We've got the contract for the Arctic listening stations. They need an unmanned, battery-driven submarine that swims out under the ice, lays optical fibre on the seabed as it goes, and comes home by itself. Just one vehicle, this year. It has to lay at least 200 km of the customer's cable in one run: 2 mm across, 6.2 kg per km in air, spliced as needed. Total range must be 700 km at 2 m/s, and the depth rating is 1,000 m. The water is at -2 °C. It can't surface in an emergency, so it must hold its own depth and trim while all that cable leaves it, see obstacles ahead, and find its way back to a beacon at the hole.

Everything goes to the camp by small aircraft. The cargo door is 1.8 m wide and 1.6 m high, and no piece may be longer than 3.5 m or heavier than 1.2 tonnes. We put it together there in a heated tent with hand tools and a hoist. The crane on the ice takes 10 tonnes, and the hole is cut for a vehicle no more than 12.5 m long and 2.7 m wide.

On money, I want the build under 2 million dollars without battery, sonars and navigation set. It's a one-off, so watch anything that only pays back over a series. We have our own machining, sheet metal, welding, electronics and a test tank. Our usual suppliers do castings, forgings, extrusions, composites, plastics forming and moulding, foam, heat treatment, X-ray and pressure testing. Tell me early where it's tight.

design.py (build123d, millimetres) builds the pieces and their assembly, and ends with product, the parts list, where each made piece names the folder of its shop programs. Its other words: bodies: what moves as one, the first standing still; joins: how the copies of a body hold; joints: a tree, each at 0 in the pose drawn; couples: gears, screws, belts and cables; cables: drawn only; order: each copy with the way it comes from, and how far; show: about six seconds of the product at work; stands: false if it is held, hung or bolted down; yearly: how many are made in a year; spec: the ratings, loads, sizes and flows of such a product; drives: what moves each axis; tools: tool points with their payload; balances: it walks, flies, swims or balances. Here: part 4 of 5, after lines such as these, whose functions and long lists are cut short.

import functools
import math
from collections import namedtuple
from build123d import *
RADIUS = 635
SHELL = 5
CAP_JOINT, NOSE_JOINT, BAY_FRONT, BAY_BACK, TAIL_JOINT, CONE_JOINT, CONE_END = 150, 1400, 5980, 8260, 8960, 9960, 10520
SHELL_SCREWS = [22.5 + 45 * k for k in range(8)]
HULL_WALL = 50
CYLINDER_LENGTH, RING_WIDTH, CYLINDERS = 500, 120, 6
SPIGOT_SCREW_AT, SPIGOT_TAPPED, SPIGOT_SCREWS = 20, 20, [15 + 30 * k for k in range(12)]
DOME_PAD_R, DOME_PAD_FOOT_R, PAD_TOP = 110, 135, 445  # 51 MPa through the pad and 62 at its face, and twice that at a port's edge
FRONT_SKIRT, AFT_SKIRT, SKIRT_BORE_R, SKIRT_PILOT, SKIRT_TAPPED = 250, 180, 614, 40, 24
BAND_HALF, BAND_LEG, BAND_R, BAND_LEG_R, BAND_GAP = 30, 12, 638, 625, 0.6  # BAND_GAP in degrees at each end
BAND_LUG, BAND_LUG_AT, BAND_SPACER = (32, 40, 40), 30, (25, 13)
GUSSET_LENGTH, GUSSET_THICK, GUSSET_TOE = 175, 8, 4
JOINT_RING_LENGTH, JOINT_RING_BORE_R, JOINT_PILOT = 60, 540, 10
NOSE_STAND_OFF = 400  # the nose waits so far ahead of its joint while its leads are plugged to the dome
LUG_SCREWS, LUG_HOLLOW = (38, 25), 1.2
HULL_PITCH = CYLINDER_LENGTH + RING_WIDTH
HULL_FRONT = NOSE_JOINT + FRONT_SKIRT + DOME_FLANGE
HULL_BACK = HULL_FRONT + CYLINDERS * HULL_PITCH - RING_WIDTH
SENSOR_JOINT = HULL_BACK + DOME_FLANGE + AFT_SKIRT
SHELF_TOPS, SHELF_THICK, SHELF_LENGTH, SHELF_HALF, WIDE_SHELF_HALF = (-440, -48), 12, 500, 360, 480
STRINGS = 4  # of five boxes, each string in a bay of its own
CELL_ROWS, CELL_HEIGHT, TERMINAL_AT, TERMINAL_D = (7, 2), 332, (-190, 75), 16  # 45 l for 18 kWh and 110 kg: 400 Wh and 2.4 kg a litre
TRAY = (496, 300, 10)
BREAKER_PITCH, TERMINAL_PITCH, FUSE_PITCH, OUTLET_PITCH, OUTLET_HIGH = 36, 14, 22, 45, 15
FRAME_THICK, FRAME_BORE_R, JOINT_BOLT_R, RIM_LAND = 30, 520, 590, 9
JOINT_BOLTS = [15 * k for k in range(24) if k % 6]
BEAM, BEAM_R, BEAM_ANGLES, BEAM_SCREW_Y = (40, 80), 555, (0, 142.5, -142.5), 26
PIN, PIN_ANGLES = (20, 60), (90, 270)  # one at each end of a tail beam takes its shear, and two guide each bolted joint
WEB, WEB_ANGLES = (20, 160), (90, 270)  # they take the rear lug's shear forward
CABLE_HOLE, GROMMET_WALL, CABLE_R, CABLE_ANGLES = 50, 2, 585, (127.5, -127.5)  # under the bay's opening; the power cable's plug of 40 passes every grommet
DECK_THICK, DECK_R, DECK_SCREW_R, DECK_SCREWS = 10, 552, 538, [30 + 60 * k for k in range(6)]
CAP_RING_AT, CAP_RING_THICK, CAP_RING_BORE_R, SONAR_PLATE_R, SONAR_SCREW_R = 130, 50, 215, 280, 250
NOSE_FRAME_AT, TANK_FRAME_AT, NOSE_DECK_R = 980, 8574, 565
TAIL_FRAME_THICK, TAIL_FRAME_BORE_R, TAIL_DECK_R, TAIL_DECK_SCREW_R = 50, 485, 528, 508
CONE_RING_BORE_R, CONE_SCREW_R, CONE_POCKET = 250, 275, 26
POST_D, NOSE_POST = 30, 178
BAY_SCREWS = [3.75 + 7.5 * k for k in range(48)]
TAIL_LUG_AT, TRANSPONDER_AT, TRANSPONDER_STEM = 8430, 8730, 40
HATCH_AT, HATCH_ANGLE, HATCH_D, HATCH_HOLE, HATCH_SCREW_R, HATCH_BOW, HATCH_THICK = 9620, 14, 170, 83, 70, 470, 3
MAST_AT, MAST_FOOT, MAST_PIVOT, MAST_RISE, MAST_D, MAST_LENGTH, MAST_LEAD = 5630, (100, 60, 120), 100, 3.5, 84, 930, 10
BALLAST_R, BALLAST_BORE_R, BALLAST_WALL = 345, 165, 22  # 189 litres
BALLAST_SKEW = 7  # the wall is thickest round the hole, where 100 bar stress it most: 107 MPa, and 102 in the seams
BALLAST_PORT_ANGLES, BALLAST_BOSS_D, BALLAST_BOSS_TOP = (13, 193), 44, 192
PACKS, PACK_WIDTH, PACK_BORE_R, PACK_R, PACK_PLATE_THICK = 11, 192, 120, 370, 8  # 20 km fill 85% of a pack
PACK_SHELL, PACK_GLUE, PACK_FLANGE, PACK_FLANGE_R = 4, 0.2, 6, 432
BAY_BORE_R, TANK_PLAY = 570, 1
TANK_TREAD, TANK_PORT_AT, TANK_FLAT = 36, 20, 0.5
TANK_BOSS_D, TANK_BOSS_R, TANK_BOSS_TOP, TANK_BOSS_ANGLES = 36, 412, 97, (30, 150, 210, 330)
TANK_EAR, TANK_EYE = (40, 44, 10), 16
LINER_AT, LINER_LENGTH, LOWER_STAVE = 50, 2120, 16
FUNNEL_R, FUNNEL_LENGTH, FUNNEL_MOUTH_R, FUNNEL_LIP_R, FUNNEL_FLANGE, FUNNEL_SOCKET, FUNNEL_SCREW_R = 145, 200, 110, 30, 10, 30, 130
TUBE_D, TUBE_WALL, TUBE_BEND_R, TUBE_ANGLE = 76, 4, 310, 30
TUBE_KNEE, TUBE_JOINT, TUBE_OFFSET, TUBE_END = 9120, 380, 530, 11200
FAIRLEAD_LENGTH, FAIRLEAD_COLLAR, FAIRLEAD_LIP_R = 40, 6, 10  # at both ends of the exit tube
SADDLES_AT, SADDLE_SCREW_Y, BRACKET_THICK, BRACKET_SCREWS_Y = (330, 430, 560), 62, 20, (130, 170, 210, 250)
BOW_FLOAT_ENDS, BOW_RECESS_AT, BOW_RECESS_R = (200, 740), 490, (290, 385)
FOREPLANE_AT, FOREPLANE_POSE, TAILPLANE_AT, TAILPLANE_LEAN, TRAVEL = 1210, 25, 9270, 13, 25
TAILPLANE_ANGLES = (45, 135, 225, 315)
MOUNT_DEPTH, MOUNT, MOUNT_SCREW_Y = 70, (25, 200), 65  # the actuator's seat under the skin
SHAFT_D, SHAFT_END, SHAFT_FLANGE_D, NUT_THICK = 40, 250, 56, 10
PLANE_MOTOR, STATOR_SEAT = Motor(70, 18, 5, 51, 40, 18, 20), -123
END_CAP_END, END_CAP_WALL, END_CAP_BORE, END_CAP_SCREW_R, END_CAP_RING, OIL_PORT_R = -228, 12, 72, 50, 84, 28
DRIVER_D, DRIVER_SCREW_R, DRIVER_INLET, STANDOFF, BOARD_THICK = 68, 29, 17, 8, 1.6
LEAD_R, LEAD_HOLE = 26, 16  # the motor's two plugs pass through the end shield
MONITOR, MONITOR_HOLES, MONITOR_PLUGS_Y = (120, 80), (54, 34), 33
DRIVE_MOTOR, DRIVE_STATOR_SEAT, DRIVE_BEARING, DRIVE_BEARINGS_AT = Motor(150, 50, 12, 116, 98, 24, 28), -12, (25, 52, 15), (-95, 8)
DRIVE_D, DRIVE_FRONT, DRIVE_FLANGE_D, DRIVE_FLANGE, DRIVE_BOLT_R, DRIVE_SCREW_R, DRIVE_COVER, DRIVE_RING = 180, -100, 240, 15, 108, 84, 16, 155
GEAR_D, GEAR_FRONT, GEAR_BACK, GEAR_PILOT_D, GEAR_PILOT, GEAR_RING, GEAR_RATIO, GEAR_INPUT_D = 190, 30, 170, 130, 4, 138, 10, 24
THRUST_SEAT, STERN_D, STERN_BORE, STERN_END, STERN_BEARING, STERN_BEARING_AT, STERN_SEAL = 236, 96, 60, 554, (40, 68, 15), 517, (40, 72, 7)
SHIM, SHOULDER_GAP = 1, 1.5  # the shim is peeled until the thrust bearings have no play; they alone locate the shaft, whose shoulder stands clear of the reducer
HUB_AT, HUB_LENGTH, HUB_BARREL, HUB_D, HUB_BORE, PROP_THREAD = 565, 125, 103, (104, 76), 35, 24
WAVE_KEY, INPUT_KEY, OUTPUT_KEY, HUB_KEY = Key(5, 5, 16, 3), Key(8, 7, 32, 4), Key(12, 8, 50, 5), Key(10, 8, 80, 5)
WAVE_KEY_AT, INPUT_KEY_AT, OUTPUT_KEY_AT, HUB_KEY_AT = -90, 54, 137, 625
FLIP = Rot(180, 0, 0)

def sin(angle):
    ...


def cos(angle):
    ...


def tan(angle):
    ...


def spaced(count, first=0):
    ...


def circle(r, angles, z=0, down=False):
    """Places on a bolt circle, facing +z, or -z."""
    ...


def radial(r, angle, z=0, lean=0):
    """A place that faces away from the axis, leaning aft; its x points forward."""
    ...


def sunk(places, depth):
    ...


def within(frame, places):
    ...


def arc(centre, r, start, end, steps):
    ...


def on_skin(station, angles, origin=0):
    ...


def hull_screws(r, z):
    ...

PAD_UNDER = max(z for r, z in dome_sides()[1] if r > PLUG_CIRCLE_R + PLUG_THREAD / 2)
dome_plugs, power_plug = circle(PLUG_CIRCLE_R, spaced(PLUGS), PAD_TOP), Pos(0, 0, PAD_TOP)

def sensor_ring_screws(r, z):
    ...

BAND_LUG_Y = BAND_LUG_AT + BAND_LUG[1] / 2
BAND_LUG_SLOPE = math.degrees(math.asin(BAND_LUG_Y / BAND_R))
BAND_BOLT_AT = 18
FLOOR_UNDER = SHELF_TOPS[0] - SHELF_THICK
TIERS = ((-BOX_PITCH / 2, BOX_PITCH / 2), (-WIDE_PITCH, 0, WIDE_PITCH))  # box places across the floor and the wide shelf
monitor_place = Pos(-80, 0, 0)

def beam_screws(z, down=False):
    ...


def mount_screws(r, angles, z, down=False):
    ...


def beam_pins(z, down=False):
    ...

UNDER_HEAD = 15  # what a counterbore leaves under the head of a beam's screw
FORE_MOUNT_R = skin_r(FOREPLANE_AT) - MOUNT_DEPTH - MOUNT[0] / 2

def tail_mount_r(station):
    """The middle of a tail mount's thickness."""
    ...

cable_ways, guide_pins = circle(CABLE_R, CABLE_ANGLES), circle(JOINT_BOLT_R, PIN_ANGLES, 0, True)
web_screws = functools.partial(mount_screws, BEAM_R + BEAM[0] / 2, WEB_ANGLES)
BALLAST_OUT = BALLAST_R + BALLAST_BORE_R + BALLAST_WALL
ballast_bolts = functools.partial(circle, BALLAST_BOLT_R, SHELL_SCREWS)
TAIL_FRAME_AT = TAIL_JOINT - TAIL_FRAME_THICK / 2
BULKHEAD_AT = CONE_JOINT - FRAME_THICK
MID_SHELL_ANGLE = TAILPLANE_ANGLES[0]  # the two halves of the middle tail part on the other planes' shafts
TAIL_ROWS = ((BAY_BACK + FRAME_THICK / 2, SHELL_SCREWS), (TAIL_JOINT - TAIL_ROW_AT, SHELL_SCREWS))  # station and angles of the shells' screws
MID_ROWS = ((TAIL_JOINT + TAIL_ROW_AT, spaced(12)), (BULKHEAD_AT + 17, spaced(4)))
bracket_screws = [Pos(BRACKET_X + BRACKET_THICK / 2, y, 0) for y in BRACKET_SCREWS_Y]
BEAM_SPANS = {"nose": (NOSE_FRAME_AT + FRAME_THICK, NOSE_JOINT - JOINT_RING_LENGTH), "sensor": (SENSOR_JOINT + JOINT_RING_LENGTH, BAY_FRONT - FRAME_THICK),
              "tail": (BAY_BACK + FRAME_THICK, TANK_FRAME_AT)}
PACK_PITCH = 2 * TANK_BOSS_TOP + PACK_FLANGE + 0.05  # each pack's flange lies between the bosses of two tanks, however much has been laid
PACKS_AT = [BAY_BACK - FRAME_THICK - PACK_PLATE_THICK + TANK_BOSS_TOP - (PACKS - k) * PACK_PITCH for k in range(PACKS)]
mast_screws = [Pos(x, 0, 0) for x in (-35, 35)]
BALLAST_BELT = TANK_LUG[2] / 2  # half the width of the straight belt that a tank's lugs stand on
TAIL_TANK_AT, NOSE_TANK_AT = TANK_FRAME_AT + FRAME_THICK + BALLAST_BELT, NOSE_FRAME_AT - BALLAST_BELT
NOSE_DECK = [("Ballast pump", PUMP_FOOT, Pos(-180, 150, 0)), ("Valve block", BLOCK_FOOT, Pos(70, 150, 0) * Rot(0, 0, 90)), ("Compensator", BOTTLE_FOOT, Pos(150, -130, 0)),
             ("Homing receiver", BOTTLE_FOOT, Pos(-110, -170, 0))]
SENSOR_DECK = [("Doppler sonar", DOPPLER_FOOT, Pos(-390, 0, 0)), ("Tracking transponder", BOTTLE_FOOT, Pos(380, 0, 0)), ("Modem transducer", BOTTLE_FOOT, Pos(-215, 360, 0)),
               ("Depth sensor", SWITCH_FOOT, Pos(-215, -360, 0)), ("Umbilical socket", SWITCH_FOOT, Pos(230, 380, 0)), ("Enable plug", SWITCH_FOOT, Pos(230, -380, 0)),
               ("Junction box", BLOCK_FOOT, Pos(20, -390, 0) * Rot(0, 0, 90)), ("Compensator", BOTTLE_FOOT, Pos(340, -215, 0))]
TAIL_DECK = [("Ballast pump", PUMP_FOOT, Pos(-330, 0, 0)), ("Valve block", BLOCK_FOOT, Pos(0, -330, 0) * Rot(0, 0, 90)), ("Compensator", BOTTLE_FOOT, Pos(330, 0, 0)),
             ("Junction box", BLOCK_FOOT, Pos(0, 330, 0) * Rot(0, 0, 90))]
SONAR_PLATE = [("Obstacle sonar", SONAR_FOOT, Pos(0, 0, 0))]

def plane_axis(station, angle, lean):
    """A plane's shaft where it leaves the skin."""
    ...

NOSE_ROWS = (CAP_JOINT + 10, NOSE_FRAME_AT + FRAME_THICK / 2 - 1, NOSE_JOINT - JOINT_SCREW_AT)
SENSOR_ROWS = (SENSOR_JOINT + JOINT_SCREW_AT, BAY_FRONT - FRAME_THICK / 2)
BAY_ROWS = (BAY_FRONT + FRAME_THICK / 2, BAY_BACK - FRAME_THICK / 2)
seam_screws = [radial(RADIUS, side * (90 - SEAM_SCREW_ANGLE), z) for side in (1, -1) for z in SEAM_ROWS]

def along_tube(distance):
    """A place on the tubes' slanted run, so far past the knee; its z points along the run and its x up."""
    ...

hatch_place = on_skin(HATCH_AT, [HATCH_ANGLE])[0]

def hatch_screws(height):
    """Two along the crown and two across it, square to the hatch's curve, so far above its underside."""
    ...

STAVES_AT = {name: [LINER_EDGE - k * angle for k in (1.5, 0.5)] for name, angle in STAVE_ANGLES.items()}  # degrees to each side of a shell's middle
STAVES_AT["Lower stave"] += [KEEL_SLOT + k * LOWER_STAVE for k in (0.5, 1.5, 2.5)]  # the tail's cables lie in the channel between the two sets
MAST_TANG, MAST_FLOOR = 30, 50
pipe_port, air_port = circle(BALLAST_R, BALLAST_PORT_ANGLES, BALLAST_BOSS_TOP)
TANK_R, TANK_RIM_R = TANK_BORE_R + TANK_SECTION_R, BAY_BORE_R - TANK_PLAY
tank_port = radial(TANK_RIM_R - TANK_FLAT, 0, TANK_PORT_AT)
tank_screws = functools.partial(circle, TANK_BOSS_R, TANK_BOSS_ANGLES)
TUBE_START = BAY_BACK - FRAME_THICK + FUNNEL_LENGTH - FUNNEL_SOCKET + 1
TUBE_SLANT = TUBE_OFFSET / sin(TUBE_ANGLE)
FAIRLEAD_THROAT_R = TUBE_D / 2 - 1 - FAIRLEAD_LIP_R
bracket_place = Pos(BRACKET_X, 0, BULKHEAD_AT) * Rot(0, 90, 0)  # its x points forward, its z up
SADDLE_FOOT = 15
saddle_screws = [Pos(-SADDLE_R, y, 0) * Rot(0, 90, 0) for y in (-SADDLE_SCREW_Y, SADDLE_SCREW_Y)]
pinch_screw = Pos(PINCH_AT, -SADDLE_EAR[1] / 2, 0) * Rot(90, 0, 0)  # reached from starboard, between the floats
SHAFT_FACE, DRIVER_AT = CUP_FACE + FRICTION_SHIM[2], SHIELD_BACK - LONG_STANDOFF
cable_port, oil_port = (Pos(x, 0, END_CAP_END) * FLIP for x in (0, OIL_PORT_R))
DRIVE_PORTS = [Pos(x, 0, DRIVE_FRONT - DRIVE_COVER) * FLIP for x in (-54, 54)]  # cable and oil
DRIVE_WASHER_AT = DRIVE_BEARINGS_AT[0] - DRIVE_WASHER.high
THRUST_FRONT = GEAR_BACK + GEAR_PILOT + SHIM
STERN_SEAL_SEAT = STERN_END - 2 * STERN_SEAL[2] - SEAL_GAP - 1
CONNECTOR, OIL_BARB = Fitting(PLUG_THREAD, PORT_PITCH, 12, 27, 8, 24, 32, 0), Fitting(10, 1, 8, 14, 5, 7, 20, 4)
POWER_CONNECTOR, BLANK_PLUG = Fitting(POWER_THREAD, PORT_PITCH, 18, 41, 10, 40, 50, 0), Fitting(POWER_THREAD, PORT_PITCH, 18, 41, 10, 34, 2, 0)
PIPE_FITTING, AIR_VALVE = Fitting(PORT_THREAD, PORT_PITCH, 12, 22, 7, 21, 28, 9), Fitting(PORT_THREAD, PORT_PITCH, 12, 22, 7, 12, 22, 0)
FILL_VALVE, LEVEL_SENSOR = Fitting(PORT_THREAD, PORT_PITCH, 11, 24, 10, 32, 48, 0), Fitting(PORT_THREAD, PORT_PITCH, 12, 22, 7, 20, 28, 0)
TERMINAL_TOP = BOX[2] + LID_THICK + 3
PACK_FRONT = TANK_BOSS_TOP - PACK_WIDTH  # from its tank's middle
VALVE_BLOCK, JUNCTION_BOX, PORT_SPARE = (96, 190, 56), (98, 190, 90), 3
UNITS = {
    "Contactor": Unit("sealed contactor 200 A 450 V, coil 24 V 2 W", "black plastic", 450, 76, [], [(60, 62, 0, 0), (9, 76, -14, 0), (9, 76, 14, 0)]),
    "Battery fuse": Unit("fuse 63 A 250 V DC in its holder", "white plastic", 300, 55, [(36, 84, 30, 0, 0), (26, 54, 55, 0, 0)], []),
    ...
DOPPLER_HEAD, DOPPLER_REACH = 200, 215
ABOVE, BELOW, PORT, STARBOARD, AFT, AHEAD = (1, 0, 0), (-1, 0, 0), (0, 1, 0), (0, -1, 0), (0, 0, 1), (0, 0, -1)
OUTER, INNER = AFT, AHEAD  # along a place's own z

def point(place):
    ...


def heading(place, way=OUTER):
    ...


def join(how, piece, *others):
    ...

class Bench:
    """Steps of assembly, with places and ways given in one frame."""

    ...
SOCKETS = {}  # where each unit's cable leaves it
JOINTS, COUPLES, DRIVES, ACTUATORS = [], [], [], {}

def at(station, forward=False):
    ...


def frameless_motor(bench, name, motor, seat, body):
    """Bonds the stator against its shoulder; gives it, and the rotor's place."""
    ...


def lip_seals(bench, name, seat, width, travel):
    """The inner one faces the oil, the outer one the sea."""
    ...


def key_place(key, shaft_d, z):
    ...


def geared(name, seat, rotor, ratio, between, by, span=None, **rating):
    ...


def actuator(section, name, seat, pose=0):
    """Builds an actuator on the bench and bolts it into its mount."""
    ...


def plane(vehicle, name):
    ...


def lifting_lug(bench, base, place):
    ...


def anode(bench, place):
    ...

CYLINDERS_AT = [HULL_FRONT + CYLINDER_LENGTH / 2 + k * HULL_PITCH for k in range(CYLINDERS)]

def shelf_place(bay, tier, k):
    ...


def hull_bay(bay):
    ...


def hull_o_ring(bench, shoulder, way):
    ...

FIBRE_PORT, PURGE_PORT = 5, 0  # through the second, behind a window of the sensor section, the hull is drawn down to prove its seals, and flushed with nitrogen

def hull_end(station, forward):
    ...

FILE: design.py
def pressure_hull(vehicle):
    for bay, middle in enumerate(CYLINDERS_AT):
        vehicle.fit(hull_bay(bay), AFT, 80)
        if not bay:
            vehicle.fit(hull_end(HULL_FRONT, True), OUTER, 320)
        vehicle.flush(12, 35, hull_screws(RADIUS, middle - CYLINDER_LENGTH / 2 + SPIGOT_SCREW_AT))
        if bay < CYLINDERS - 1:
            ring = Bench("hull ring", at(middle + HULL_PITCH / 2))
            ring.put("Lug ring" if bay in (0, 1, 3) else "Hull ring", Rot(0, 0, 180 * (bay > 0)))
            hull_o_ring(ring, at(-RING_WIDTH / 2), INNER)
            hull_o_ring(ring, at(RING_WIDTH / 2, True), OUTER)
            vehicle.fit(ring, AFT, 80)
        else:
            vehicle.fit(hull_end(HULL_BACK, False), OUTER, 240)
        vehicle.flush(12, 35, hull_screws(RADIUS, middle + CYLINDER_LENGTH / 2 - SPIGOT_SCREW_AT))
    lifting_lug(vehicle, "Hull lug base", radial(RADIUS - LUG_HOLLOW, 0, CYLINDERS_AT[0] + HULL_PITCH / 2))
    for bay in (1, 3):
        anode(vehicle, radial(RADIUS, 180, CYLINDERS_AT[bay] + HULL_PITCH / 2))

def band_clamp(vehicle):
    lug_place = Pos(BAND_R * cos(BAND_LUG_SLOPE), BAND_LUG_Y, 0)
    for turn in (0, 180):
        half = Bench("band", at(NOSE_JOINT) * Rot(0, 0, turn))
        band = half.put("Nose band")
        for side, way in ((Pos(), ABOVE), (Rot(0, 180, 0), BELOW)):
            lug = half.put("Nose band lug", side * lug_place, way, 20)
            gussets = [half.put("Nose band gusset", side * at(z), way, 20) for z in (BAND_LUG[2] / 2, -BAND_LUG[2] / 2 - GUSSET_THICK)]
            join("weld", band, lug, *gussets)
            join("weld", lug, *gussets)
        vehicle.fit(half, PORT, 700)
    bolts = [at(NOSE_JOINT) * Rot(0, 0, turn) * lug_place * Pos(BAND_BOLT_AT, BAND_LUG[1] / 2, 0) * Rot(-90, 0, 0) for turn in (0, 180)]
    vehicle.each("Band spacer", sunk(bolts, BAND_LUG[1] + 2 * BAND_LUG_AT), 40, ABOVE)
    vehicle.screw(12, 160, bolts)
    vehicle.each("Lock nut M12", [p * at(-2 * BAND_LUG_Y - BAND_LUG[1], True) for p in bolts], 25)


# ---- Flooded sections

def beams(bench, name, span, angles=BEAM_ANGLES, way=OUTER):
    return [bench.step([bench.copy(name, Rot(0, 0, a) * Pos(BEAM_R + BEAM[0] / 2, 0, BEAM_SPANS[span][0]))], way, 60, Rot(0, 0, a))[0] for a in angles]


NOSE_TANK_TURN, TAIL_TANK_TURN = Rot(0, 0, 270), Rot(0, 0, 225)
NOSE_TANK, TAIL_TANK = NOSE_TANK_TURN * at(NOSE_TANK_AT, True), TAIL_TANK_TURN * at(TAIL_TANK_AT)  # z points to the pump


def ballast_tank(bench, place):
    tank = Bench("ballast tank", place)
    halves = tank.put("Ballast half"), tank.put("Ballast half", FLIP, INNER, 20)
    join("weld", *halves)
    for angle in SHELL_SCREWS:
        lug, = tank.step([tank.copy("Tank lug", Rot(0, 0, angle) * Pos(BALLAST_OUT, 0, 0))], ABOVE, 20, Rot(0, 0, angle))
        join("weld", lug, *halves)
    for name, port in (("Pipe fitting", pipe_port), ("Air valve", air_port), ("Level sensor", FLIP * pipe_port), ("Drain plug", FLIP * air_port)):
        tank.each(name, [port], 15)
    bench.fit(tank, OUTER, 250)


def deck_bench(name, place, table):
    bench = Bench("deck", place)
    bench.put(name)
    bench.units(table, DECK_THICK)
    return bench


def shell_screws(bench, rows, centre=None):
    """Rows are stations with their angles; with a centre, only those on that half."""
    bench.flush(6, 16, [p for station, angles in rows for p in on_skin(station, [a for a in angles if centre is None or cos(a - centre) > 0.1])])


def seat_of(station, angle, lean):
    return plane_axis(station, angle, lean) * Pos(0, 0, -MOUNT_DEPTH)


def nose_shell(centre):
    half = Bench("nose shell", Rot(0, 0, centre))
    join("glue", half.put("Nose shell"), half.put("Bow float", Rot(0, 0, -45 * sin(centre)), BELOW, 600))
    return half


def nose():
    bench, frame = Bench("nose"), at(NOSE_FRAME_AT)
    bench.put("Nose frame", frame)
    beams(bench, "Nose beam", "nose")
    seats = {"port foreplane": (seat_of(FOREPLANE_AT, 90, 0), -FOREPLANE_POSE), "starboard foreplane": (seat_of(FOREPLANE_AT, 270, 0), FOREPLANE_POSE)}
    for seat, pose in seats.values():
        bench.put("Fore mount", seat, AFT, 60)
    ends = beam_screws(0, True) + mount_screws(FORE_MOUNT_R, (90, 270), 0, True)
    bench.screw(10, 35, within(frame, sunk(ends, FRAME_THICK - UNDER_HEAD)))
    ballast_tank(bench, NOSE_TANK)
    posts_at = NOSE_TANK_AT - BALLAST_BELT
    bench.each("Nose post", ballast_bolts(posts_at, True), 20)
    bench.screw(10, 90, ballast_bolts(NOSE_FRAME_AT + FRAME_THICK))
    bench.fit(deck_bench("Nose deck", at(posts_at - NOSE_POST, True), NOSE_DECK), OUTER, 40)
    bench.screw(10, 30, ballast_bolts(posts_at - NOSE_POST - DECK_THICK, True))
    ring = Bench("nose ring")
    join("glue", ring.put("Joint ring", at(NOSE_JOINT, True)), *(ring.put("Nose float", Rot(0, 0, a), AHEAD, 100) for a in (0, 180)))
    bench.fit(ring, AFT, 300)
    bench.screw(10, 90, within(at(NOSE_JOINT, True), sunk(ends, -JOINT_PILOT)))
    for name, (seat, pose) in seats.items():
        actuator(bench, name, seat, pose)
    bow = Bench("bow")
    bow.put("Cap ring", at(CAP_RING_AT))
    plate_at = CAP_RING_AT + CAP_RING_THICK + DECK_THICK
    bow.fit(deck_bench("Sonar plate", at(plate_at, True), SONAR_PLATE), INNER, 130)
    bow.screw(8, 20, circle(SONAR_SCREW_R, spaced(4), plate_at))
    bow.fit(nose_shell(90), ABOVE, 340)
    rows = [(s, SHELL_SCREWS) for s in NOSE_ROWS]
    shell_screws(bow, rows[:1], 90)
    bench.fit(bow, PORT, 1000)
    shell_screws(bench, rows[1:], 90)
    bench.fit(nose_shell(270), ABOVE, 850)
    shell_screws(bench, rows, 270)
    bench.put("Nose cap", Pos(), AHEAD, 160)
    shell_screws(bench, [(CAP_JOINT - 12, spaced(8))])
    return bench


def frame_screws(bench, place, others=()):
    bench.screw(10, 35, within(place, sunk([*beam_screws(0, True), *others], FRAME_THICK - UNDER_HEAD)))


def guide(bench, frame, place):
    """Two pins stand out of a tapped frame, and find the bay's."""
    bench.pins(within(place, sunk(guide_pins, FRAME_THICK - PIN[1])), [frame] * len(guide_pins))


MAST_FOOT_PLACE = radial(BEAM_R + BEAM[0], 0, MAST_AT)


def sensor_section():
    bench = Bench("sensor section")
    frame = bench.put("Tapped frame", at(BAY_FRONT, True))
    bench.grommets(frame, within(at(BAY_FRONT, True), cable_ways))
    bench.well_nuts(frame, (SENSOR_ROWS[1], SHELL_SCREWS))
    guide(bench, frame, at(BAY_FRONT, True))
    bench.fit(deck_bench("Sensor deck", at(BAY_FRONT - FRAME_THICK, True), SENSOR_DECK), OUTER, 40)
    bench.screw(8, 25, circle(DECK_SCREW_R, DECK_SCREWS, BAY_FRONT - FRAME_THICK - DECK_THICK, True))
    beams(bench, "Sensor beam", "sensor", way=ABOVE)
    frame_screws(bench, at(BAY_FRONT, True))
    bench.put("Sensor ring", at(SENSOR_JOINT), AHEAD, 40)
    bench.screw(10, 90, within(at(SENSOR_JOINT), beam_screws(-JOINT_PILOT, True)))
    bench.put("Sensor shell", at(SENSOR_JOINT), AFT, 490)
    shell_screws(bench, [(s, SHELL_SCREWS) for s in SENSOR_ROWS])
    bench.each("Mast foot", [MAST_FOOT_PLACE], 60)
    bench.screw(10, 60, within(MAST_FOOT_PLACE, sunk(mast_screws, 10 - MAST_FLOOR)))
    return bench


def mast(vehicle):
    pivot = MAST_FOOT_PLACE * Pos(0, 0, MAST_PIVOT)
    vehicle.put("Radio mast", pivot * Rot(0, MAST_RISE, 0), ABOVE, 60)
    vehicle.screw(12, 80, [pivot * Pos(0, MAST_FOOT[1] / 2, 0) * Rot(-90, 0, 0)])
    vehicle.each("Lock nut M12", [pivot * Pos(0, -MAST_FOOT[1] / 2, 0) * Rot(90, 0, 0)], 25)


def bay_frame(place, aft):
    end = Bench("bay frame", place)
    end.grommets(end.put("Bay frame"), cable_ways)
    end.put("Pack plate", at(FRAME_THICK), OUTER, 20)
    end.flush(8, 20, circle(DECK_SCREW_R, DECK_SCREWS, FRAME_THICK + PACK_PLATE_THICK))
    if aft:
        funnel = at(FRAME_THICK, True)
        seats = within(funnel, circle(FUNNEL_SCREW_R, spaced(4), FUNNEL_FLANGE))
        end.put("Funnel", funnel, INNER, 50)
        end.each("Washer M8", seats, 5)
        end.screw(8, 20, sunk(seats, -1.6))
    return end


def bay_shell(centre, name):
    """A half with its liner."""
    half = Bench("bay shell", Rot(0, 0, centre) * at(BAY_FRONT))
    shell = half.put("Bay shell")
    join("glue", shell, *(half.put(name, Rot(0, 0, side * a) * at(LINER_AT), BELOW, 700) for a in sorted(STAVES_AT[name]) for side in (1, -1)))
    return half


def bay_screws(vehicle, centre):
    vehicle.flush(6, 16, [p for s in BAY_ROWS for p in on_skin(s, [a for a in BAY_SCREWS if cos(a - centre) > 0])])


def payload_bay(vehicle):
    vehicle.fit(bay_frame(at(BAY_FRONT), False), OUTER, 50)
    vehicle.screw(12, 55, circle(JOINT_BOLT_R, JOINT_BOLTS, BAY_FRONT + FRAME_THICK))
    trough = bay_shell(180, "Lower stave")
    for angle in (90, 270):
        trough.put("Seam strip", Rot(0, 0, angle) * at(LINER_AT), BELOW, 100)
    trough.flush(6, 16, seam_screws)
    vehicle.fit(trough, ABOVE, 700)
    vehicle.fit(bay_frame(at(BAY_BACK, True), True), INNER, 60)
    bay_screws(vehicle, 180)


TANKS = [Pos(0.05 - TANK_PLAY, 0, s) for s in PACKS_AT]
VALVES = [tank * FLIP * tank_port for tank in TANKS]


def load_packs(vehicle):
    """From above and from aft forward, each spliced to the last as it hangs; a tank's drain valve drops into the slot of the liner and keys it."""
    for k, place in enumerate(TANKS[::-1]):
        tank, sides = Bench("ring tank", place), (FLIP, Rot(0, 0, 180))
        halves = [tank.put("Ring tank half", side, AFT, 20) for side in sides]
        join("weld", *halves)
        join("weld", halves[1], tank.put("Tank ear", Pos(TANK_RIM_R, 0, TANK_PORT_AT - TANK_EAR[2] / 2) * Rot(0, 0, -90), ABOVE, 20))
        for name, side in zip(("Fill valve", "Drain valve"), sides):
            tank.each(name, [side * tank_port], 15)
        join("glue", *tank.step([tank.copy("Pack shell", Pos()), tank.copy("Cable pack", Pos())], AFT, 220))
        tank.flush(8, 20, tank_screws(TANK_BOSS_TOP + PACK_FLANGE))
        vehicle.fit(tank, *((ABOVE, 1250) if k else (AHEAD, 20, (1250, 0, 0))))  # the first slides in under the frame's screws


def close_bay(vehicle):
    lid = bay_shell(0, "Upper stave")
    vehicle.fit(lid, ABOVE, 700)
    bay_screws(vehicle, 0)
    vehicle.flush(6, 16, within(lid.frame, seam_screws))


def propeller_drive(tail):
    rotor, seat = "propeller rotor", at(CONE_JOINT)
    drive = Bench("drive", seat)
    housing = drive.put("Motor housing")
    rear = drive.bearing("Motor bearing", at(DRIVE_BEARINGS_AT[1]), INNER, 140, rotor)
    stator, place = frameless_motor(drive, "Drive motor", DRIVE_MOTOR, DRIVE_STATOR_SEAT, rotor)
    spindle = drive.aside("drive rotor", body=rotor)
    motor_shaft, magnets = spindle.put("Motor shaft"), spindle.put("Drive motor rotor", place, INNER, 100)
    drive.fit(spindle, INNER, 190)
    front = drive.bearing("Motor bearing", at(DRIVE_BEARINGS_AT[0]), INNER, 30, rotor)
    drive.o_ring(DRIVE_RING, DRIVE_FRONT, True)
    cover = drive.aside("motor cover")
    cover.put("Motor cover")
    cover.put("Drive wave washer", at(DRIVE_WASHER_AT), OUTER, 30)
    cover.each("Power connector", DRIVE_PORTS[:1], 20)
    cover.each("Oil barb", DRIVE_PORTS[1:], 12)
    drive.fit(cover, INNER, 30)
    drive.screw(5, 25, circle(DRIVE_SCREW_R + 1, spaced(6, 30), DRIVE_FRONT - DRIVE_COVER, True))
    join("press", motor_shaft, *drive.each("Input key", [key_place(INPUT_KEY, GEAR_INPUT_D, INPUT_KEY_AT)], 12, body=rotor))
    drive.o_ring(GEAR_RING, GEAR_FRONT)
    gear = drive.step([drive.copy("Reducer case", Pos()), drive.copy("Reducer input", Pos(), rotor), drive.copy("Reducer output", Pos(), "propeller")], OUTER, 60)

    stern = drive.aside("stern tube")
    tube = stern.put("Stern tube")
    line = stern.aside("shaft line", body="propeller")
    shaft = line.put("Propeller shaft")
    races = [line.bearing("Taper bearing", at(THRUST_FRONT), INNER, 100, "propeller", "hull"), line.bearing("Taper bearing", at(THRUST_SEAT, True), OUTER, 540, "propeller", "hull")]
    join("press", shaft, *line.each("Output key", [key_place(OUTPUT_KEY, SHAFT_D, OUTPUT_KEY_AT)], 12))
    stern.fit(line, INNER, 600)
    races.append(stern.bearing("Stern bearing", at(STERN_BEARING_AT), OUTER, 240, "propeller"))
    join("press", tube, *lip_seals(stern, "Stern seal", STERN_SEAL_SEAT, STERN_SEAL[2], 220))
    stern.put("Shim", at(THRUST_FRONT - SHIM), INNER, 80)
    stern.o_ring(GEAR_RING, GEAR_BACK, True)
    drive.fit(stern, OUTER, 90)
    drive.screw(8, 170, circle(DRIVE_SCREW_R, spaced(6, 30), GEAR_BACK + DRIVE_FLANGE))
    join("glue", housing, stator)
    join("glue", motor_shaft, magnets)
    join("press", motor_shaft, front[1], rear[1])
    join("press", housing, rear[0])
    join("press", tube, *(outer for outer, inner in races))
    join("press", shaft, *(inner for outer, inner in races))
    tail.fit(drive, AFT, 210)
    tail.screw(8, 30, within(seat, circle(DRIVE_BOLT_R, spaced(6), DRIVE_FLANGE)))
    geared("propeller", seat, rotor, GEAR_RATIO, gear[1:], [stator, magnets], rated=143, peak=360, speed=1800)


TAILPLANES = dict(zip(("upper port plane", "lower port plane", "lower starboard plane", "upper starboard plane"), TAILPLANE_ANGLES))
TAIL_DECK_PLACE = at(TAIL_FRAME_AT - DECK_THICK)
BEACON_PLACE = on_skin(TRANSPONDER_AT, [0])[0]


def exit_tube(bench):
    """It is pushed in through the shell, up to the guide tube."""
    pipe = Bench("exit tube")
    tube = pipe.put("Exit tube", along_tube(TUBE_JOINT + FAIRLEAD_COLLAR) * Rot(0, 0, 180))
    join("glue", tube, *pipe.each("Fairlead", [Pos(0, TUBE_OFFSET, TUBE_END), along_tube(TUBE_JOINT) * FLIP], 50))
    bench.fit(pipe, (0, sin(TUBE_ANGLE), cos(TUBE_ANGLE)), 500)
    return tube


def pinch(bench, tube, saddles, distances):
    bench.screw(8, 30, [along_tube(d) * pinch_screw for d in distances])
    for saddle in saddles:
        join("clamp", saddle, tube)


def tail():
    bench, frame, bulkhead = Bench("tail"), at(TAIL_FRAME_AT), at(BULKHEAD_AT)
    bench.well_nuts(bench.put("Tail frame", frame), TAIL_ROWS[1], MID_ROWS[0])
    seats = {name: seat_of(TAILPLANE_AT, a, TAILPLANE_LEAN) for name, a in TAILPLANES.items()}
    for seat in seats.values():
        bench.put("Tail mount", seat, AFT, 60)
    bench.screw(10, 35, within(frame, mount_screws(tail_mount_r(TAIL_FRAME_AT + TAIL_FRAME_THICK), TAILPLANE_ANGLES, TAIL_FRAME_THICK - UNDER_HEAD, True)))
    wall = bench.put("Motor bulkhead", bulkhead, AFT, 40)
    bench.well_nuts(wall, MID_ROWS[1])
    bench.put("Tube bracket", bracket_place, AHEAD, 20)
    bench.screw(10, 35, within(bulkhead, sunk(mount_screws(tail_mount_r(BULKHEAD_AT), TAILPLANE_ANGLES, 0) + bracket_screws, -UNDER_HEAD)))
    propeller_drive(bench)
    guide_tube = bench.put("Guide tube", at(TUBE_START), AHEAD, 1200)
    saddles = [bench.step([bench.copy("Tube saddle", along_tube(d - BRACKET_THICK / 2))], OUTER, 800, along_tube(0))[0] for d in SADDLES_AT]
    bench.screw(8, 30, [along_tube(d) * Pos(SADDLE_FOOT, 0, 0) * p for d in SADDLES_AT for p in saddle_screws], back=50, then=(-900, 0, 0))
    pinch(bench, guide_tube, saddles[:1], SADDLES_AT[:1])
    join("glue", wall, *(bench.put("Tail float", Rot(0, 0, a) * at(BULKHEAD_AT, True), AHEAD, 1050) for a in (0, 180)))
    for name, seat in seats.items():
        actuator(bench, name, seat)
    bench.fit(deck_bench("Tail deck", TAIL_DECK_PLACE, TAIL_DECK), AHEAD, 760)
    bench.screw(8, 20, circle(TAIL_DECK_SCREW_R, spaced(4), TAIL_FRAME_AT - DECK_THICK, True))

    front = Bench("tail front")
    tank_frame = front.put("Tank frame", at(TANK_FRAME_AT))
    front.grommets(tank_frame, within(at(TANK_FRAME_AT), cable_ways))
    bars = beams(front, "Tail beam", "tail", way=AHEAD)
    beams(front, "Tail web", "tail", WEB_ANGLES, AHEAD)
    front.screw(10, 35, beam_screws(TANK_FRAME_AT + UNDER_HEAD) + web_screws(TANK_FRAME_AT + UNDER_HEAD))
    front.pins(beam_pins(TANK_FRAME_AT + FRAME_THICK), bars, [tank_frame] * len(bars))
    ballast_tank(front, TAIL_TANK)
    front.each("Tail post", ballast_bolts(TAIL_TANK_AT + BALLAST_BELT), 20)
    front.screw(10, 90, ballast_bolts(TANK_FRAME_AT, True))
    lid = Bench("tail frame")
    frame_copy = lid.put("Tapped frame", at(BAY_BACK))
    join("glue", frame_copy, *(lid.put("Funnel float", TAIL_TANK_TURN * Rot(0, 0, 90 - a), AFT, 40) for a in BALLAST_PORT_ANGLES))
    front.fit(lid, AHEAD, 300)
    front.grommets(frame_copy, within(at(BAY_BACK + FRAME_THICK, True), cable_ways))
    front.well_nuts(frame_copy, TAIL_ROWS[0])
    frame_screws(front, at(BAY_BACK), web_screws(0, True))
    front.pins(beam_pins(BAY_BACK, True), bars, [frame_copy] * len(bars))
    guide(front, frame_copy, at(BAY_BACK))
    lifting_lug(front, "Lug base", radial(BEAM_R + BEAM[0], 0, TAIL_LUG_AT))
    bench.fit(front, AHEAD, 560)
    bench.screw(10, 70, ballast_bolts(TAIL_FRAME_AT + TAIL_FRAME_THICK))

    top = Bench("tail top")
    shell = top.put("Upper tail shell", at(BAY_BACK))
    stem, _ = top.step([top.copy("Beacon stem", BEACON_PLACE), top.copy("Beacon", BEACON_PLACE)], OUTER, 40, BEACON_PLACE)
    join("glue", shell, stem)  # bedded in sealant
    top.each("Beacon nut", [BEACON_PLACE * at(-SHELL - 0.5, True)], 25)
    bench.fit(top, ABOVE, 760)
    bench.put("Lower tail shell", Rot(0, 0, 180) * at(BAY_BACK), BELOW, 660)
    shell_screws(bench, TAIL_ROWS)
    for name, centre in (("Upper fin shell", MID_SHELL_ANGLE), ("Lower fin shell", MID_SHELL_ANGLE + 180)):
        shell, = bench.step([bench.copy(name, Rot(0, 0, centre) * at(TAIL_JOINT))], OUTER, 760, plane_axis(TAILPLANE_AT, centre, TAILPLANE_LEAN))
        shell_screws(bench, MID_ROWS, centre)
        if centre == MID_SHELL_ANGLE:
            join("press", shell, *bench.each("Insert", within(hatch_place, hatch_screws(0)), 10))
            pinch(bench, exit_tube(bench), saddles[1:], SADDLES_AT[1:])
    bench.each("Hatch", [hatch_place], 20)
    bench.screw(5, 10, within(hatch_place, hatch_screws(HATCH_THICK)), "Button screw")
    cone = Bench("cone", at(CONE_JOINT))
    join("glue", cone.put("Tail cone"), cone.put("Cone ring", Pos(), AHEAD, 50))
    bench.fit(cone, AFT, 760)
    bench.screw(10, 50, circle(CONE_SCREW_R, TAILPLANE_ANGLES, CONE_JOINT + FRAME_THICK))
    return bench


def whole_vehicle():
    vehicle = Bench("vehicle")
    pressure_hull(vehicle)
    vehicle.fit(nose(), AHEAD, NOSE_STAND_OFF)
    band_clamp(vehicle)
    vehicle.fit(sensor_section(), AFT, 260)
    vehicle.flush(12, 40, sensor_ring_screws(RADIUS, SENSOR_JOINT - SKIRT_PILOT / 2))
    payload_bay(vehicle)
    vehicle.fit(tail(), AFT, 200)
    vehicle.screw(12, 55, circle(JOINT_BOLT_R, JOINT_BOLTS, BAY_BACK - FRAME_THICK, True), then=(100, 0, 0))
    load_packs(vehicle)
    close_bay(vehicle)
    mast(vehicle)
    for name in ACTUATORS:
        plane(vehicle, name)
    hub = vehicle.aside("", at(CONE_JOINT), "propeller")
    hub.steps = vehicle.steps
    join("press", "Propeller shaft-1", *hub.each("Hub key", [key_place(HUB_KEY, HUB_BORE, HUB_KEY_AT)], 12))
    hub.put("Propeller", at(HUB_AT) * Rot(0, 0, 90), AFT, 190)
    hub.put("Propeller washer", at(HUB_AT + HUB_LENGTH), AFT, 60)
    hub.put("Propeller nut", at(HUB_AT + HUB_LENGTH + 4), AFT, 60)
    return vehicle.steps


ORDER = whole_vehicle()

# ================================================================ Cables and hoses

CABLES = []
PLUS, MINUS, POWER, SIGNAL, WET = (10, "red rubber"), (10, "black rubber"), (8, "#e0571a plastic"), (6, "grey plastic"), (9, "black rubber")
HEAVY, THIN, FIBRE, OIL_HOSE, PURGE_TUBE = (12, "black rubber"), (4, "white plastic"), (2, "#2d63b0 plastic"), (8, "#d9a520 plastic"), (6, "#7fb2d9 plastic")
WATER_PIPE = (12, "stainless steel")  # rigid tube 12 x 1.5 of 316: the sea's 100 bar from outside give it 46 MPa, and it collapses at about 500
DIP_TUBE, MAIN, DRIVE_CABLE = (10, "white plastic"), (16, "black rubber"), (22, "black rubber")  # MAIN has two cores of 10 mm2, DRIVE_CABLE three of 16 and the Hall cores
BEND = 4  # radius, in diameters
to = dict


def lay(kind, start, *moves, frame=Pos(), bend=0):
    """Straight runs with round bends. A move is a point, or the coordinates that change."""
    path = [Vector(start)]
    for move in moves:
        path.append(Vector(*(move.get(k, v) for k, v in zip("xyz", path[-1]))) if isinstance(move, dict) else Vector(move))
    ways = [(b - a).normalized() for a, b in zip(path, path[1:])]
    through = [(path[0], ways[0])]
    for corner, before, after in zip(path[1:], ways, ways[1:]):
        reach = (bend or BEND * kind[0]) * tan(before.get_angle(after) / 2)
        through += [(corner - before * reach, before), (corner + after * reach, after)] * (reach > 0.1)
    through.append((path[-1], ways[-1]))
    CABLES.append({"d": kind[0], "finish": kind[1], "through": [["hull", point(frame * Pos(p)), heading(frame, way)] for p, way in through]})


def out(place, length):
    """A cable's end on a place, and the point so far along the place's z."""
    return [place.position, (place * Pos(0, 0, length)).position]


def into(place, length):
    return out(place, length)[::-1]


def socket(name, x=0, y=0, z=0, copy=0):
    return SOCKETS[name][copy] * Pos(x, y, z)


def tip(place, size=CONNECTOR):
    return place * Pos(0, 0, size.high + size.body)


# ---- Battery: in each of the front four bays a string of five boxes, whose two leads run aft over the others and have touch-proof plugs at both ends

LINK_ROUND, LINK_AT, LEAD_AT = 330, 272, 290  # how far from the middle plane they pass a rack's end, and how far aft of the bay's middle they climb
LEAD_LANES, LEAD_LEVEL, LEAD_PITCH = (-170, 200), 345, 12
DRIVE_CONTACTOR, SHORE_CONTACTOR, STRING_CONTACTORS = 0, 1, range(2, 2 + STRINGS)
TRAY_TOP = SHELF_TOPS[1] + TRAY[2]


def pole(box, side):
    return (shelf_place(*box) * Pos(TERMINAL_AT[0], side * TERMINAL_AT[1], TERMINAL_TOP + PLUS[0] / 2)).position


def terminal(k, side):
    return socket("Terminal row", TERMINAL_PITCH * (k - 9.5), 15 * side)


def breaker(k, side=-1):
    """Its outlet, or on the other side the busbars that feed it: one pair for the drives' three, one for the rest."""
    return socket("Breaker row", BREAKER_PITCH * (k - 3.5), 22 * side, -10)


def stud(contactor, side):
    return socket("Contactor", 14 * side, copy=contactor)


def coil(contactor):
    return socket("Contactor", 0, -20, -14, contactor)


def arch(kind, a, b, high):
    """From one socket to another, so high over the trays."""
    lay(kind, a.position, to(x=TRAY_TOP + high), (TRAY_TOP + high, b.position.Y, b.position.Z), b.position)


def battery_wiring():
    for k, bay in enumerate(range(STRINGS)[::-1]):
        boxes, middle, level = [(bay, tier, n) for tier, row in enumerate(TIERS) for n in range(len(row))], CYLINDERS_AT[bay], LEAD_LEVEL + k * LEAD_PITCH
        for a, b in zip(boxes, boxes[1:]):
            start, end = pole(a, 1), pole(b, -1)
            lay(PLUS, start, *[to(y=LINK_ROUND), to(z=middle + LINK_AT), to(x=end.X, y=end.Y)] * (a[1] != b[1]), end)
        minus, plus = terminal(19 - 2 * k, 1).position, socket("Battery fuse", 0, 18, copy=STRINGS - 1 - k).position
        lay(MINUS, pole(boxes[0], -1), to(y=-LINK_ROUND), to(z=middle + LEAD_AT), to(x=level - 100), to(x=level, y=LEAD_LANES[0]), to(z=minus.Z), to(x=TRAY_TOP + 220, y=minus.Y), minus)
        lay(PLUS, pole(boxes[-1], 1), to(z=middle + LINK_AT), to(x=level, y=LEAD_LANES[1]), to(z=plus.Z), to(x=TRAY_TOP + 220, y=plus.Y), plus)
        arch(PLUS, socket("Battery fuse", 0, -18, copy=STRINGS - 1 - k), stud(STRING_CONTACTORS[-1 - k], 1), 150)
        arch(PLUS, stud(STRING_CONTACTORS[-1 - k], -1), terminal(9 - 2 * k, 1), 165 + 14 * k)


# ---- Dry harness, in lanes under the crown

ROOF, UNDER_SHELF, RISER, LANE_EDGES = 440, SHELF_TOPS[1] - 52, WIDE_SHELF_HALF + 30, [-135]
FRONT_PLUGS, AFT_PLUGS, DRIVE_PLUG = within(at(HULL_FRONT, True), dome_plugs), within(at(HULL_BACK), dome_plugs), at(HULL_BACK) * power_plug
HOTEL_FUSES, PLANE_FUSES = 0, 1


def next_lane(kind):
    LANE_EDGES.append(LANE_EDGES[-1] + kind[0] + 1)
    return sum(LANE_EDGES[-2:]) / 2


def rise(place):
    """From a socket up toward the lanes; from the floor, round the wide shelf's edge."""
    start = place.position
    if start.X > UNDER_SHELF:
        return [start, Vector(280, start.Y, start.Z)]
    side = math.copysign(RISER, start.Y)
    return [start, *(Vector(x, y, start.Z) for x, y in ((UNDER_SHELF, start.Y), (UNDER_SHELF, side), (220, side)))]


def outlet(name, k):
    return socket(name, OUTLET_PITCH * (k - 3.5))


def card(k):
    return socket("Computer", 90 - 20 * k, 22 * k - 99, -10)


def branch(row, k):
    """A fuse's outlet; the first is the row's feed."""
    return socket("Fuse row", 14 * (k % 3 - 1), FUSE_PITCH * (k - 3.5), copy=row)


def board_plug(x, side=1):
    return shelf_place(STRINGS, 1, 1) * monitor_place * Pos(x, side * MONITOR_PLUGS_Y, TRAY[2] + STANDOFF + BOARD_THICK)


def harness(kind, a, b):
    lane = next_lane(kind)
    lay(kind, *rise(a), (ROOF, lane, a.position.Z), to(z=b.position.Z), *rise(b)[::-1])


def to_floor(kind, a, b):
    lay(kind, a.position, to(x=rise(b)[-1].X), *rise(b)[::-1])


def to_dome(kind, start, plug, aside=0):
    lane, inner = next_lane(kind), plug * Pos(0, aside, -CONNECTOR.stem) * FLIP
    end, bend_at = out(inner, PAD_TOP - PAD_UNDER + 40)
    way = math.copysign(1, end.Z - bend_at.Z)
    lay(kind, *rise(start), (ROOF, lane, start.position.Z), to(z=bend_at.Z - way * 190), (250, lane, bend_at.Z - way * 10), bend_at, end)

def dry_wiring():
    for k in (0, 2):
        arch(PLUS, terminal(k, -1), stud(DRIVE_CONTACTOR, -1), 130 + 6 * k)
    arch(PLUS, stud(DRIVE_CONTACTOR, 1), breaker(1, 1), 160)
    for kind, k, way in ((PLUS, 10, 6), (MINUS, 12, 2), (MINUS, 18, 7)):
        arch(kind, terminal(k, -1), breaker(way, 1), 180)
    arch(MAIN, breaker(6), stud(SHORE_CONTACTOR, 1), 150)
    to_floor(POWER, breaker(2), outlet("Plane converter", 2))
    arch(HEAVY, breaker(1), outlet("Pump controller", 2), 240)
    harness(MAIN, breaker(0), outlet("Motor controller", 7))
    harness(POWER, breaker(7), outlet("Hotel converter", 1))
    harness(MAIN, outlet("Plane converter", 0), branch(PLANE_FUSES, 0))
    harness(MAIN, outlet("Hotel converter", 0), branch(HOTEL_FUSES, 0))
    arch(SIGNAL, branch(HOTEL_FUSES, 7), card(8), 210)
    arch(SIGNAL, branch(HOTEL_FUSES, 2), outlet("Sonar processor", 0), 230)
    to_floor(SIGNAL, branch(HOTEL_FUSES, 1), outlet("Telemetry case", 0))
    harness(THIN, branch(HOTEL_FUSES, 4), board_plug(-42))
    for k, b in ((0, outlet("Sonar processor", 4)), (1, branch(PLANE_FUSES, 2)), (6, outlet("Motor controller", 3))):
        arch(SIGNAL, card(k), b, 230)
    to_floor(SIGNAL, card(2), outlet("Telemetry case", 5))
    for kind, k, b in ((SIGNAL, 3, outlet("Pump controller", 3)), (SIGNAL, 4, board_plug(10)), (THIN, 5, socket("Insulation monitor", 0, -20))):
        harness(kind, card(k), b)
    arch(THIN, board_plug(34), socket("Hydrogen sensor"), 105)
    arch(THIN, terminal(4, -1), socket("Insulation monitor", 0, 20), 100)
    coils = [coil(k) for k in STRING_CONTACTORS]
    for a, b in (*zip([board_plug(-14), *coils], coils), (board_plug(-2), coil(DRIVE_CONTACTOR)), (board_plug(22), coil(SHORE_CONTACTOR))):
        arch(THIN, a, b, 115)
    for x, bay in ((38.5, STRINGS - 1), (-38.5, STRINGS + 1)):  # leak probes on the hull's floor
        start, gap = board_plug(x, -1).position, (CYLINDERS_AT[bay] + CYLINDERS_AT[STRINGS]) / 2
        lay(THIN, start, to(x=TRAY_TOP + 95), to(z=gap), to(x=SHELF_TOPS[0], y=0), (FLOOR_UNDER - 28, 0, gap), to(z=CYLINDERS_AT[bay]), to(x=HULL_WALL - RADIUS))
    lay(SIGNAL, *out(socket("Inertial unit", 0, 60), 30), to(x=TRAY_TOP + 260), to(y=card(9).position.Y, z=card(9).position.Z), card(9).position)
    for kind, a, k in ((POWER, branch(PLANE_FUSES, 4), 2), (POWER, branch(PLANE_FUSES, 5), 6), (SIGNAL, outlet("Sonar processor", 5), 0), (SIGNAL, outlet("Sonar processor", 6), 7),
                       (SIGNAL, outlet("Pump controller", 7), 1), (HEAVY, outlet("Pump controller", 6), 4), (SIGNAL, outlet("Pump controller", 5), 3)):
        to_dome(kind, a, FRONT_PLUGS[k])
    for kind, a, k in ((HEAVY, outlet("Pump controller", 0), 7), (SIGNAL, outlet("Pump controller", 1), 2), (THIN, outlet("Telemetry case", 2), FIBRE_PORT), (SIGNAL, outlet("Sonar processor", 1), 4)):
        to_dome(kind, a, AFT_PLUGS[k])
    for kind, a, k, aside in ((POWER, branch(PLANE_FUSES, 6), 1, -4), (SIGNAL, outlet("Pump controller", 4), 1, 4), (SIGNAL, board_plug(-28), 3, 4), (SIGNAL, outlet("Telemetry case", 3), 3, -4),
                              (MAIN, stud(SHORE_CONTACTOR, -1), 6, 0), (THIN, coil(SHORE_CONTACTOR), 6, 6)):
        to_dome(kind, a, AFT_PLUGS[k], aside)
    getter = UNITS["Hydrogen getter"]
    to_dome(PURGE_TUBE, socket("Hydrogen getter", getter.blocks[0][0] / 2, 0, -getter.high / 2), AFT_PLUGS[PURGE_PORT])
    lay(DRIVE_CABLE, outlet("Motor controller", 0).position, to(x=230), to(z=HULL_BACK + 130), *into(DRIVE_PLUG * at(-POWER_CONNECTOR.stem, True), 125), bend=70)


# ---- Inside the drives

def drive_leads():
    windings, inlet = STATOR_SEAT - PLANE_MOTOR.stack - PLANE_MOTOR.over, DRIVER_AT - BOARD_THICK - 2.5
    for seat, pose in ACTUATORS.values():
        lay((3.5, "red rubber"), (0, 0, END_CAP_END + CONNECTOR.stem), to(z=inlet - 9), to(y=23), to(x=23), (23, 0, inlet - 5), (0, 0, inlet), to(y=-DRIVER_INLET), frame=seat, bend=11)
        for kind, side in (((4, "red rubber"), 1), ((3, "white plastic"), -1)):  # phases and Hall sensors
            lay(kind, (side * (LEAD_R + 3), 1, windings), to(z=DRIVER_AT), frame=seat)
    stem_end = DRIVE_PORTS[0] * Pos(0, 0, -POWER_CONNECTOR.stem)
    windings = DRIVE_STATOR_SEAT - DRIVE_MOTOR.stack - DRIVE_MOTOR.over
    for kind, angle in (((7.5, "red rubber"), 110), ((7.5, "red rubber"), 180), ((7.5, "red rubber"), 250), ((4, "white plastic"), 0)):
        start = (stem_end * Rot(0, 0, angle) * Pos(8, 0, 0)).position
        lay(kind, start, to(z=windings - 18), (-63, 1.5 * start.Y, windings), frame=at(CONE_JOINT), bend=3 * kind[0])


def actuator_ends(name):
    seat = ACTUATORS[name][0]
    return tip(seat * cable_port), tip(seat * oil_port, OIL_BARB)


def ballast_ports(tank):
    """The tips of the pipe fitting and of the level sensor."""
    return [tip(tank * side * pipe_port, PIPE_FITTING) for side in (Pos(), FLIP)]


def dip_tubes():
    """From each pipe fitting, inside the tank, to its lowest place."""
    for tank in (NOSE_TANK, TAIL_TANK):
        start, inside = out(tank * pipe_port * Pos(0, 0, -PIPE_FITTING.stem) * FLIP, 90)
        angle, lowest, station = math.degrees(math.atan2(start.Y, start.X)) % 360, BALLAST_R + BALLAST_SKEW + BALLAST_BORE_R - DIP_TUBE[0] / 2, tank.position.Z
        lay(DIP_TUBE, start, inside, *(Vector(r * cos(a), r * sin(a), station) for r, a in ((lowest - 70, (angle + 180) / 2), (lowest - 55, 187), (lowest + 3, 180))))


# ---- Nose

SLACK_R, SLACK_TURNS, SLACK_ENDS, HAIRPIN_AT, DECK_WAY_R = 60, 2, (1130, 810), 900, 35  # coils and hairpins in the tank's hole give each lead 500 of slack


def nose_wiring():
    plugs, (barb, level) = [tip(p) for p in FRONT_PLUGS], ballast_ports(NOSE_TANK)
    deck_at, clear_of_units = NOSE_TANK_AT - BALLAST_BELT - NOSE_POST, BOW_RECESS_AT + 10

    def to_unit(end, way, station=clear_of_units):
        return [(*way, deck_at), to(z=station), (end.position.X, end.position.Y, station), end.position]

    def coiled(plug):
        """Gives the lead's way from the plug, and its place in the deck's hole."""
        first, steps = math.degrees(math.atan2(plug.position.Y, plug.position.X)), 8 * SLACK_TURNS
        turns = arc((0, 0), SLACK_R, first + 45, first + 360 * SLACK_TURNS, steps - 1)
        return ([*out(plug, 45), *((*p, SLACK_ENDS[0] + (SLACK_ENDS[1] - SLACK_ENDS[0]) * k / (steps - 1)) for k, p in enumerate(turns))],
                (DECK_WAY_R * cos(first + 45), DECK_WAY_R * sin(first + 45)))

    def hairpin(plug, x, y):
        return [plug.position, to(z=HAIRPIN_AT), to(x=x, y=y), to(z=SLACK_ENDS[0] + 20)]

    for k, (name, side) in zip((6, 2), (("port foreplane", 1), ("starboard foreplane", -1))):
        cable, oil = actuator_ends(name)
        lay(WET, *hairpin(plugs[k], -74, 105 * side), (0, 220 * side, FOREPLANE_AT), cable.position)
        lay(OIL_HOSE, *out(oil, 169), to(z=SLACK_ENDS[1] + 50), (-28 * side, 34 * side, SLACK_ENDS[1] - 15),
            *to_unit(socket("Compensator", -12 * side, -12 * side), (-28 * side, 34 * side), clear_of_units + 10 + 10 * side))
    lay(WET, *hairpin(plugs[1], 40, -135), (78, -250, 1248), *into(level, 61))
    start, way = coiled(plugs[0])
    lay(WET, *start, (*way, deck_at), (0, 0, clear_of_units + 100), socket("Obstacle sonar", z=-UNITS["Obstacle sonar"].high).position)
    for kind, k, end, station in ((WET, 7, socket("Homing receiver", 0, 55, -60), clear_of_units), (HEAVY, 4, socket("Ballast pump"), clear_of_units),
                                  (WET, 3, socket("Valve block", 0, -23), BOW_RECESS_AT + 90)):
        start, way = coiled(plugs[k])
        lay(kind, *start, *to_unit(end, way, station), bend=3 * kind[0])
    for y in (-28, 28):
        lay(WATER_PIPE, socket("Ballast pump", 63, y, -165).position, socket("Valve block", y, 95, -85).position)
    port = socket("Valve block", 36, 0, -64)
    lay(WATER_PIPE, *out(port, 78), to(x=barb.position.X, y=barb.position.Y), barb.position)


# ---- Sensor section, payload bay and tail

def along_bay(side, x, y, end=TAIL_TANK_AT + 70):
    """From the sensor section through the frames' holes and the liner's channel, so far off their middle."""
    way = Rot(0, 0, side * CABLE_ANGLES[0]) * Pos(CABLE_R + x, side * y, 0)
    return [Vector(-300 + 2 * y, side * 220, BAY_FRONT - 140 + 4 * y), *((way * at(z)).position for z in (BAY_FRONT - 140 + 4 * y, end))]


def through_tail_deck(side, x, y):
    return [Vector(-240 + x, side * (300 + y), z) for z in (TAIL_FRAME_AT - 70, TAIL_FRAME_AT + 70)]


def junction(k, copy):
    return socket("Junction box", 24 * (-1, 1)[k // 4], 44 * (k % 4) - 66, copy=copy)


def junction_barb(copy):
    return tip(socket("Junction box", z=JUNCTION_BOX[2] - UNITS["Junction box"].high, copy=copy), OIL_BARB)


def sensor_wiring():
    plugs = [tip(p) for p in AFT_PLUGS]
    lay(WET, *out(plugs[3], 45), to(x=-110, y=220), *into(junction(7, 0), 50))
    lay(WET, *out(plugs[4], 50), socket("Doppler sonar", 65, 0, -DOPPLER_HEAD / 2).position)
    lay(MAIN, *out(plugs[6], 110), *into(socket("Umbilical socket", z=-95) * radial(22, 180), 110))
    lay(SIGNAL, *out(junction(3, 0), 30), (-230, 150, 5820), to(y=-150), *into(socket("Modem transducer"), 50))
    lay(SIGNAL, *out(junction(4, 0), 160), to(x=320, y=290), *into(socket("Tracking transponder"), 40))
    lay(SIGNAL, *out(junction(5, 0), 40), *into(socket("Enable plug"), 40))
    lay(SIGNAL, *out(junction(6, 0), 70), *into(socket("Depth sensor"), 40))
    lay(SIGNAL, *out(junction(0, 0), 180), to(x=370, y=330), (470, 0, MAST_AT), (MAST_FOOT_PLACE * Pos(0, 0, MAST_PIVOT - 25)).position)
    lay(OIL_HOSE, *out(socket("Compensator", copy=1), 45), *into(junction_barb(0), 120))
    valves, body = [(p * Pos(0, 0, 40)).position for p in VALVES], FILL_VALVE.body_d / 2
    frame_face = BAY_FRONT + FRAME_THICK + SIGNAL[0] / 2 + 1
    climb = [Vector(566 * cos(a), 566 * sin(a), frame_face) for a in range(115, 0, -10)]
    lay(SIGNAL, *out(plugs[2], 60), *along_bay(1, -10, -6, frame_face), *climb, (valves[0].X, 0, frame_face), to(z=valves[0].Z - body), bend=18)
    for a, b in zip(valves, valves[1:]):  # plugged at both ends, and bowed round the tank's ear
        lay(SIGNAL, (a.X, body, a.Z), to(y=42), to(z=b.Z - 90), to(y=0, z=b.Z - 40), to(z=b.Z - body), bend=18)


def tail_wiring():
    plugs, (barb, level) = [tip(p) for p in AFT_PLUGS], ballast_ports(TAIL_TANK)
    motor, gear_oil = tip(at(CONE_JOINT) * DRIVE_PORTS[0], POWER_CONNECTOR), tip(at(CONE_JOINT) * DRIVE_PORTS[1], OIL_BARB)
    pump, valves, oil = (functools.partial(socket, name, copy=-1) for name in ("Ballast pump", "Valve block", "Compensator"))
    lay(DRIVE_CABLE, *out(tip(DRIVE_PLUG, POWER_CONNECTOR), 85), *along_bay(-1, 4, 0), *through_tail_deck(-1, 0, -25), (-54, -70, 9090), to(z=9450), *into(motor, 150), bend=70)
    lay(HEAVY, *out(plugs[7], 60), (0, 150, 5800), *along_bay(1, 4, 8), *through_tail_deck(1, -20, 0), (-270, 130, 9060), (-290, 70, 9200), *into(pump(30), 55), bend=40)
    lay(WET, *out(plugs[1], 60), *along_bay(1, 6, -6), *through_tail_deck(1, 10, 0), (-170, 290, 9110), *into(junction(4, 1), 50))
    for k, (name, outlet_k, round_tube) in enumerate(zip(TAILPLANES, (0, 3, 2, 1), ([], [], [(-100, 0, 9110)], [(100, 0, 9110)]))):
        cable, hose = actuator_ends(name)
        lay(WET, *out(cable, 60), *round_tube, *into(junction(outlet_k, 1), 45))
        side, lower = math.copysign(1, sin(TAILPLANES[name])), cos(TAILPLANES[name]) < 0
        round_tube = [(200, 60 * side, 9180), (140, 130 * side, 9070), (-60, 130 * side, 9070)] if lower else [to(x=200)]
        lay(OIL_HOSE, *out(oil(16 * (2 * lower - 1), 16 * side), 45 + 30 * lower), *round_tube, *into(hose, 50))
    lay(OIL_HOSE, *out(oil(), 110), (54, -60, 9330), *into(gear_oil, 120))
    lay(OIL_HOSE, *out(oil(0, 22), 40), to(y=110), to(z=9085), to(x=130, y=330), *into(junction_barb(1), 35))
    lay(SIGNAL, *out(junction(7, 1), 90), (-130, 0, 9150), *into(valves(0, 69), 50))
    lay(SIGNAL, *out(level, 40), to(x=-68, y=-42), to(z=TAIL_TANK_AT), (-60, 110, 8830), (90, 110, 8850), (190, 190, TAIL_FRAME_AT - 70), to(z=9090), *into(junction(5, 1), 30))
    for across in (-28, 8):
        end = valves(across, 95, -85).position
        lay(WATER_PIPE, pump(across, -63, -165).position, to(y=end.Y), end, bend=90)
    lay(WATER_PIPE, *out(valves(36, 0, -64), 90), to(x=barb.position.X, y=barb.position.Y), barb.position)


def fibre():
    """Its fixed end comes from the telemetry set, the packs are spliced in series, and the free end peels from the last one's bore."""
    bore, rim, gap = PACK_BORE_R - 1, PACK_R - 2, (PACK_PITCH - PACK_WIDTH) / 2
    face = PACKS_AT[0] + PACK_FRONT - 1
    lay(FIBRE, *out(tip(AFT_PLUGS[FIBRE_PORT]), 100), (0, 0, BAY_FRONT - 20), to(z=face), to(x=-rim), bend=40)
    for tank in TANKS[:-1]:  # from one pack's bore through the gap to the next one's outside
        lay(FIBRE, (bore, 0, TANK_BOSS_TOP - 20), (0, 0, TANK_BOSS_TOP + gap), (-rim, 0, TANK_BOSS_TOP + 2 * gap - 1), frame=tank, bend=40)
    knees = [along_tube(d).position for d in (0, TUBE_SLANT)]
    lay(FIBRE, (-bore, 0, PACKS_AT[-1] - 20), (0, 0, BAY_BACK - 20), *knees, to(z=TUBE_END - 300), (1 - FAIRLEAD_THROAT_R, TUBE_OFFSET, TUBE_END - FAIRLEAD_LIP_R), bend=TUBE_BEND_R)


for wiring in (battery_wiring, dry_wiring, drive_leads, dip_tubes, nose_wiring, sensor_wiring, tail_wiring, fibre):
    wiring()

# ================================================================ Pieces

YELLOW, PALE, BLACK, ORANGE, GREY = "#f2c200 paint", "#e9e6dc paint", "#1b1b1d paint", "#e0571a paint", "#9aa3a8 paint"
ANODISED, HARD_ANODISED, STAINLESS = "aluminium", "dark grey hard anodised aluminium", "stainless steel"
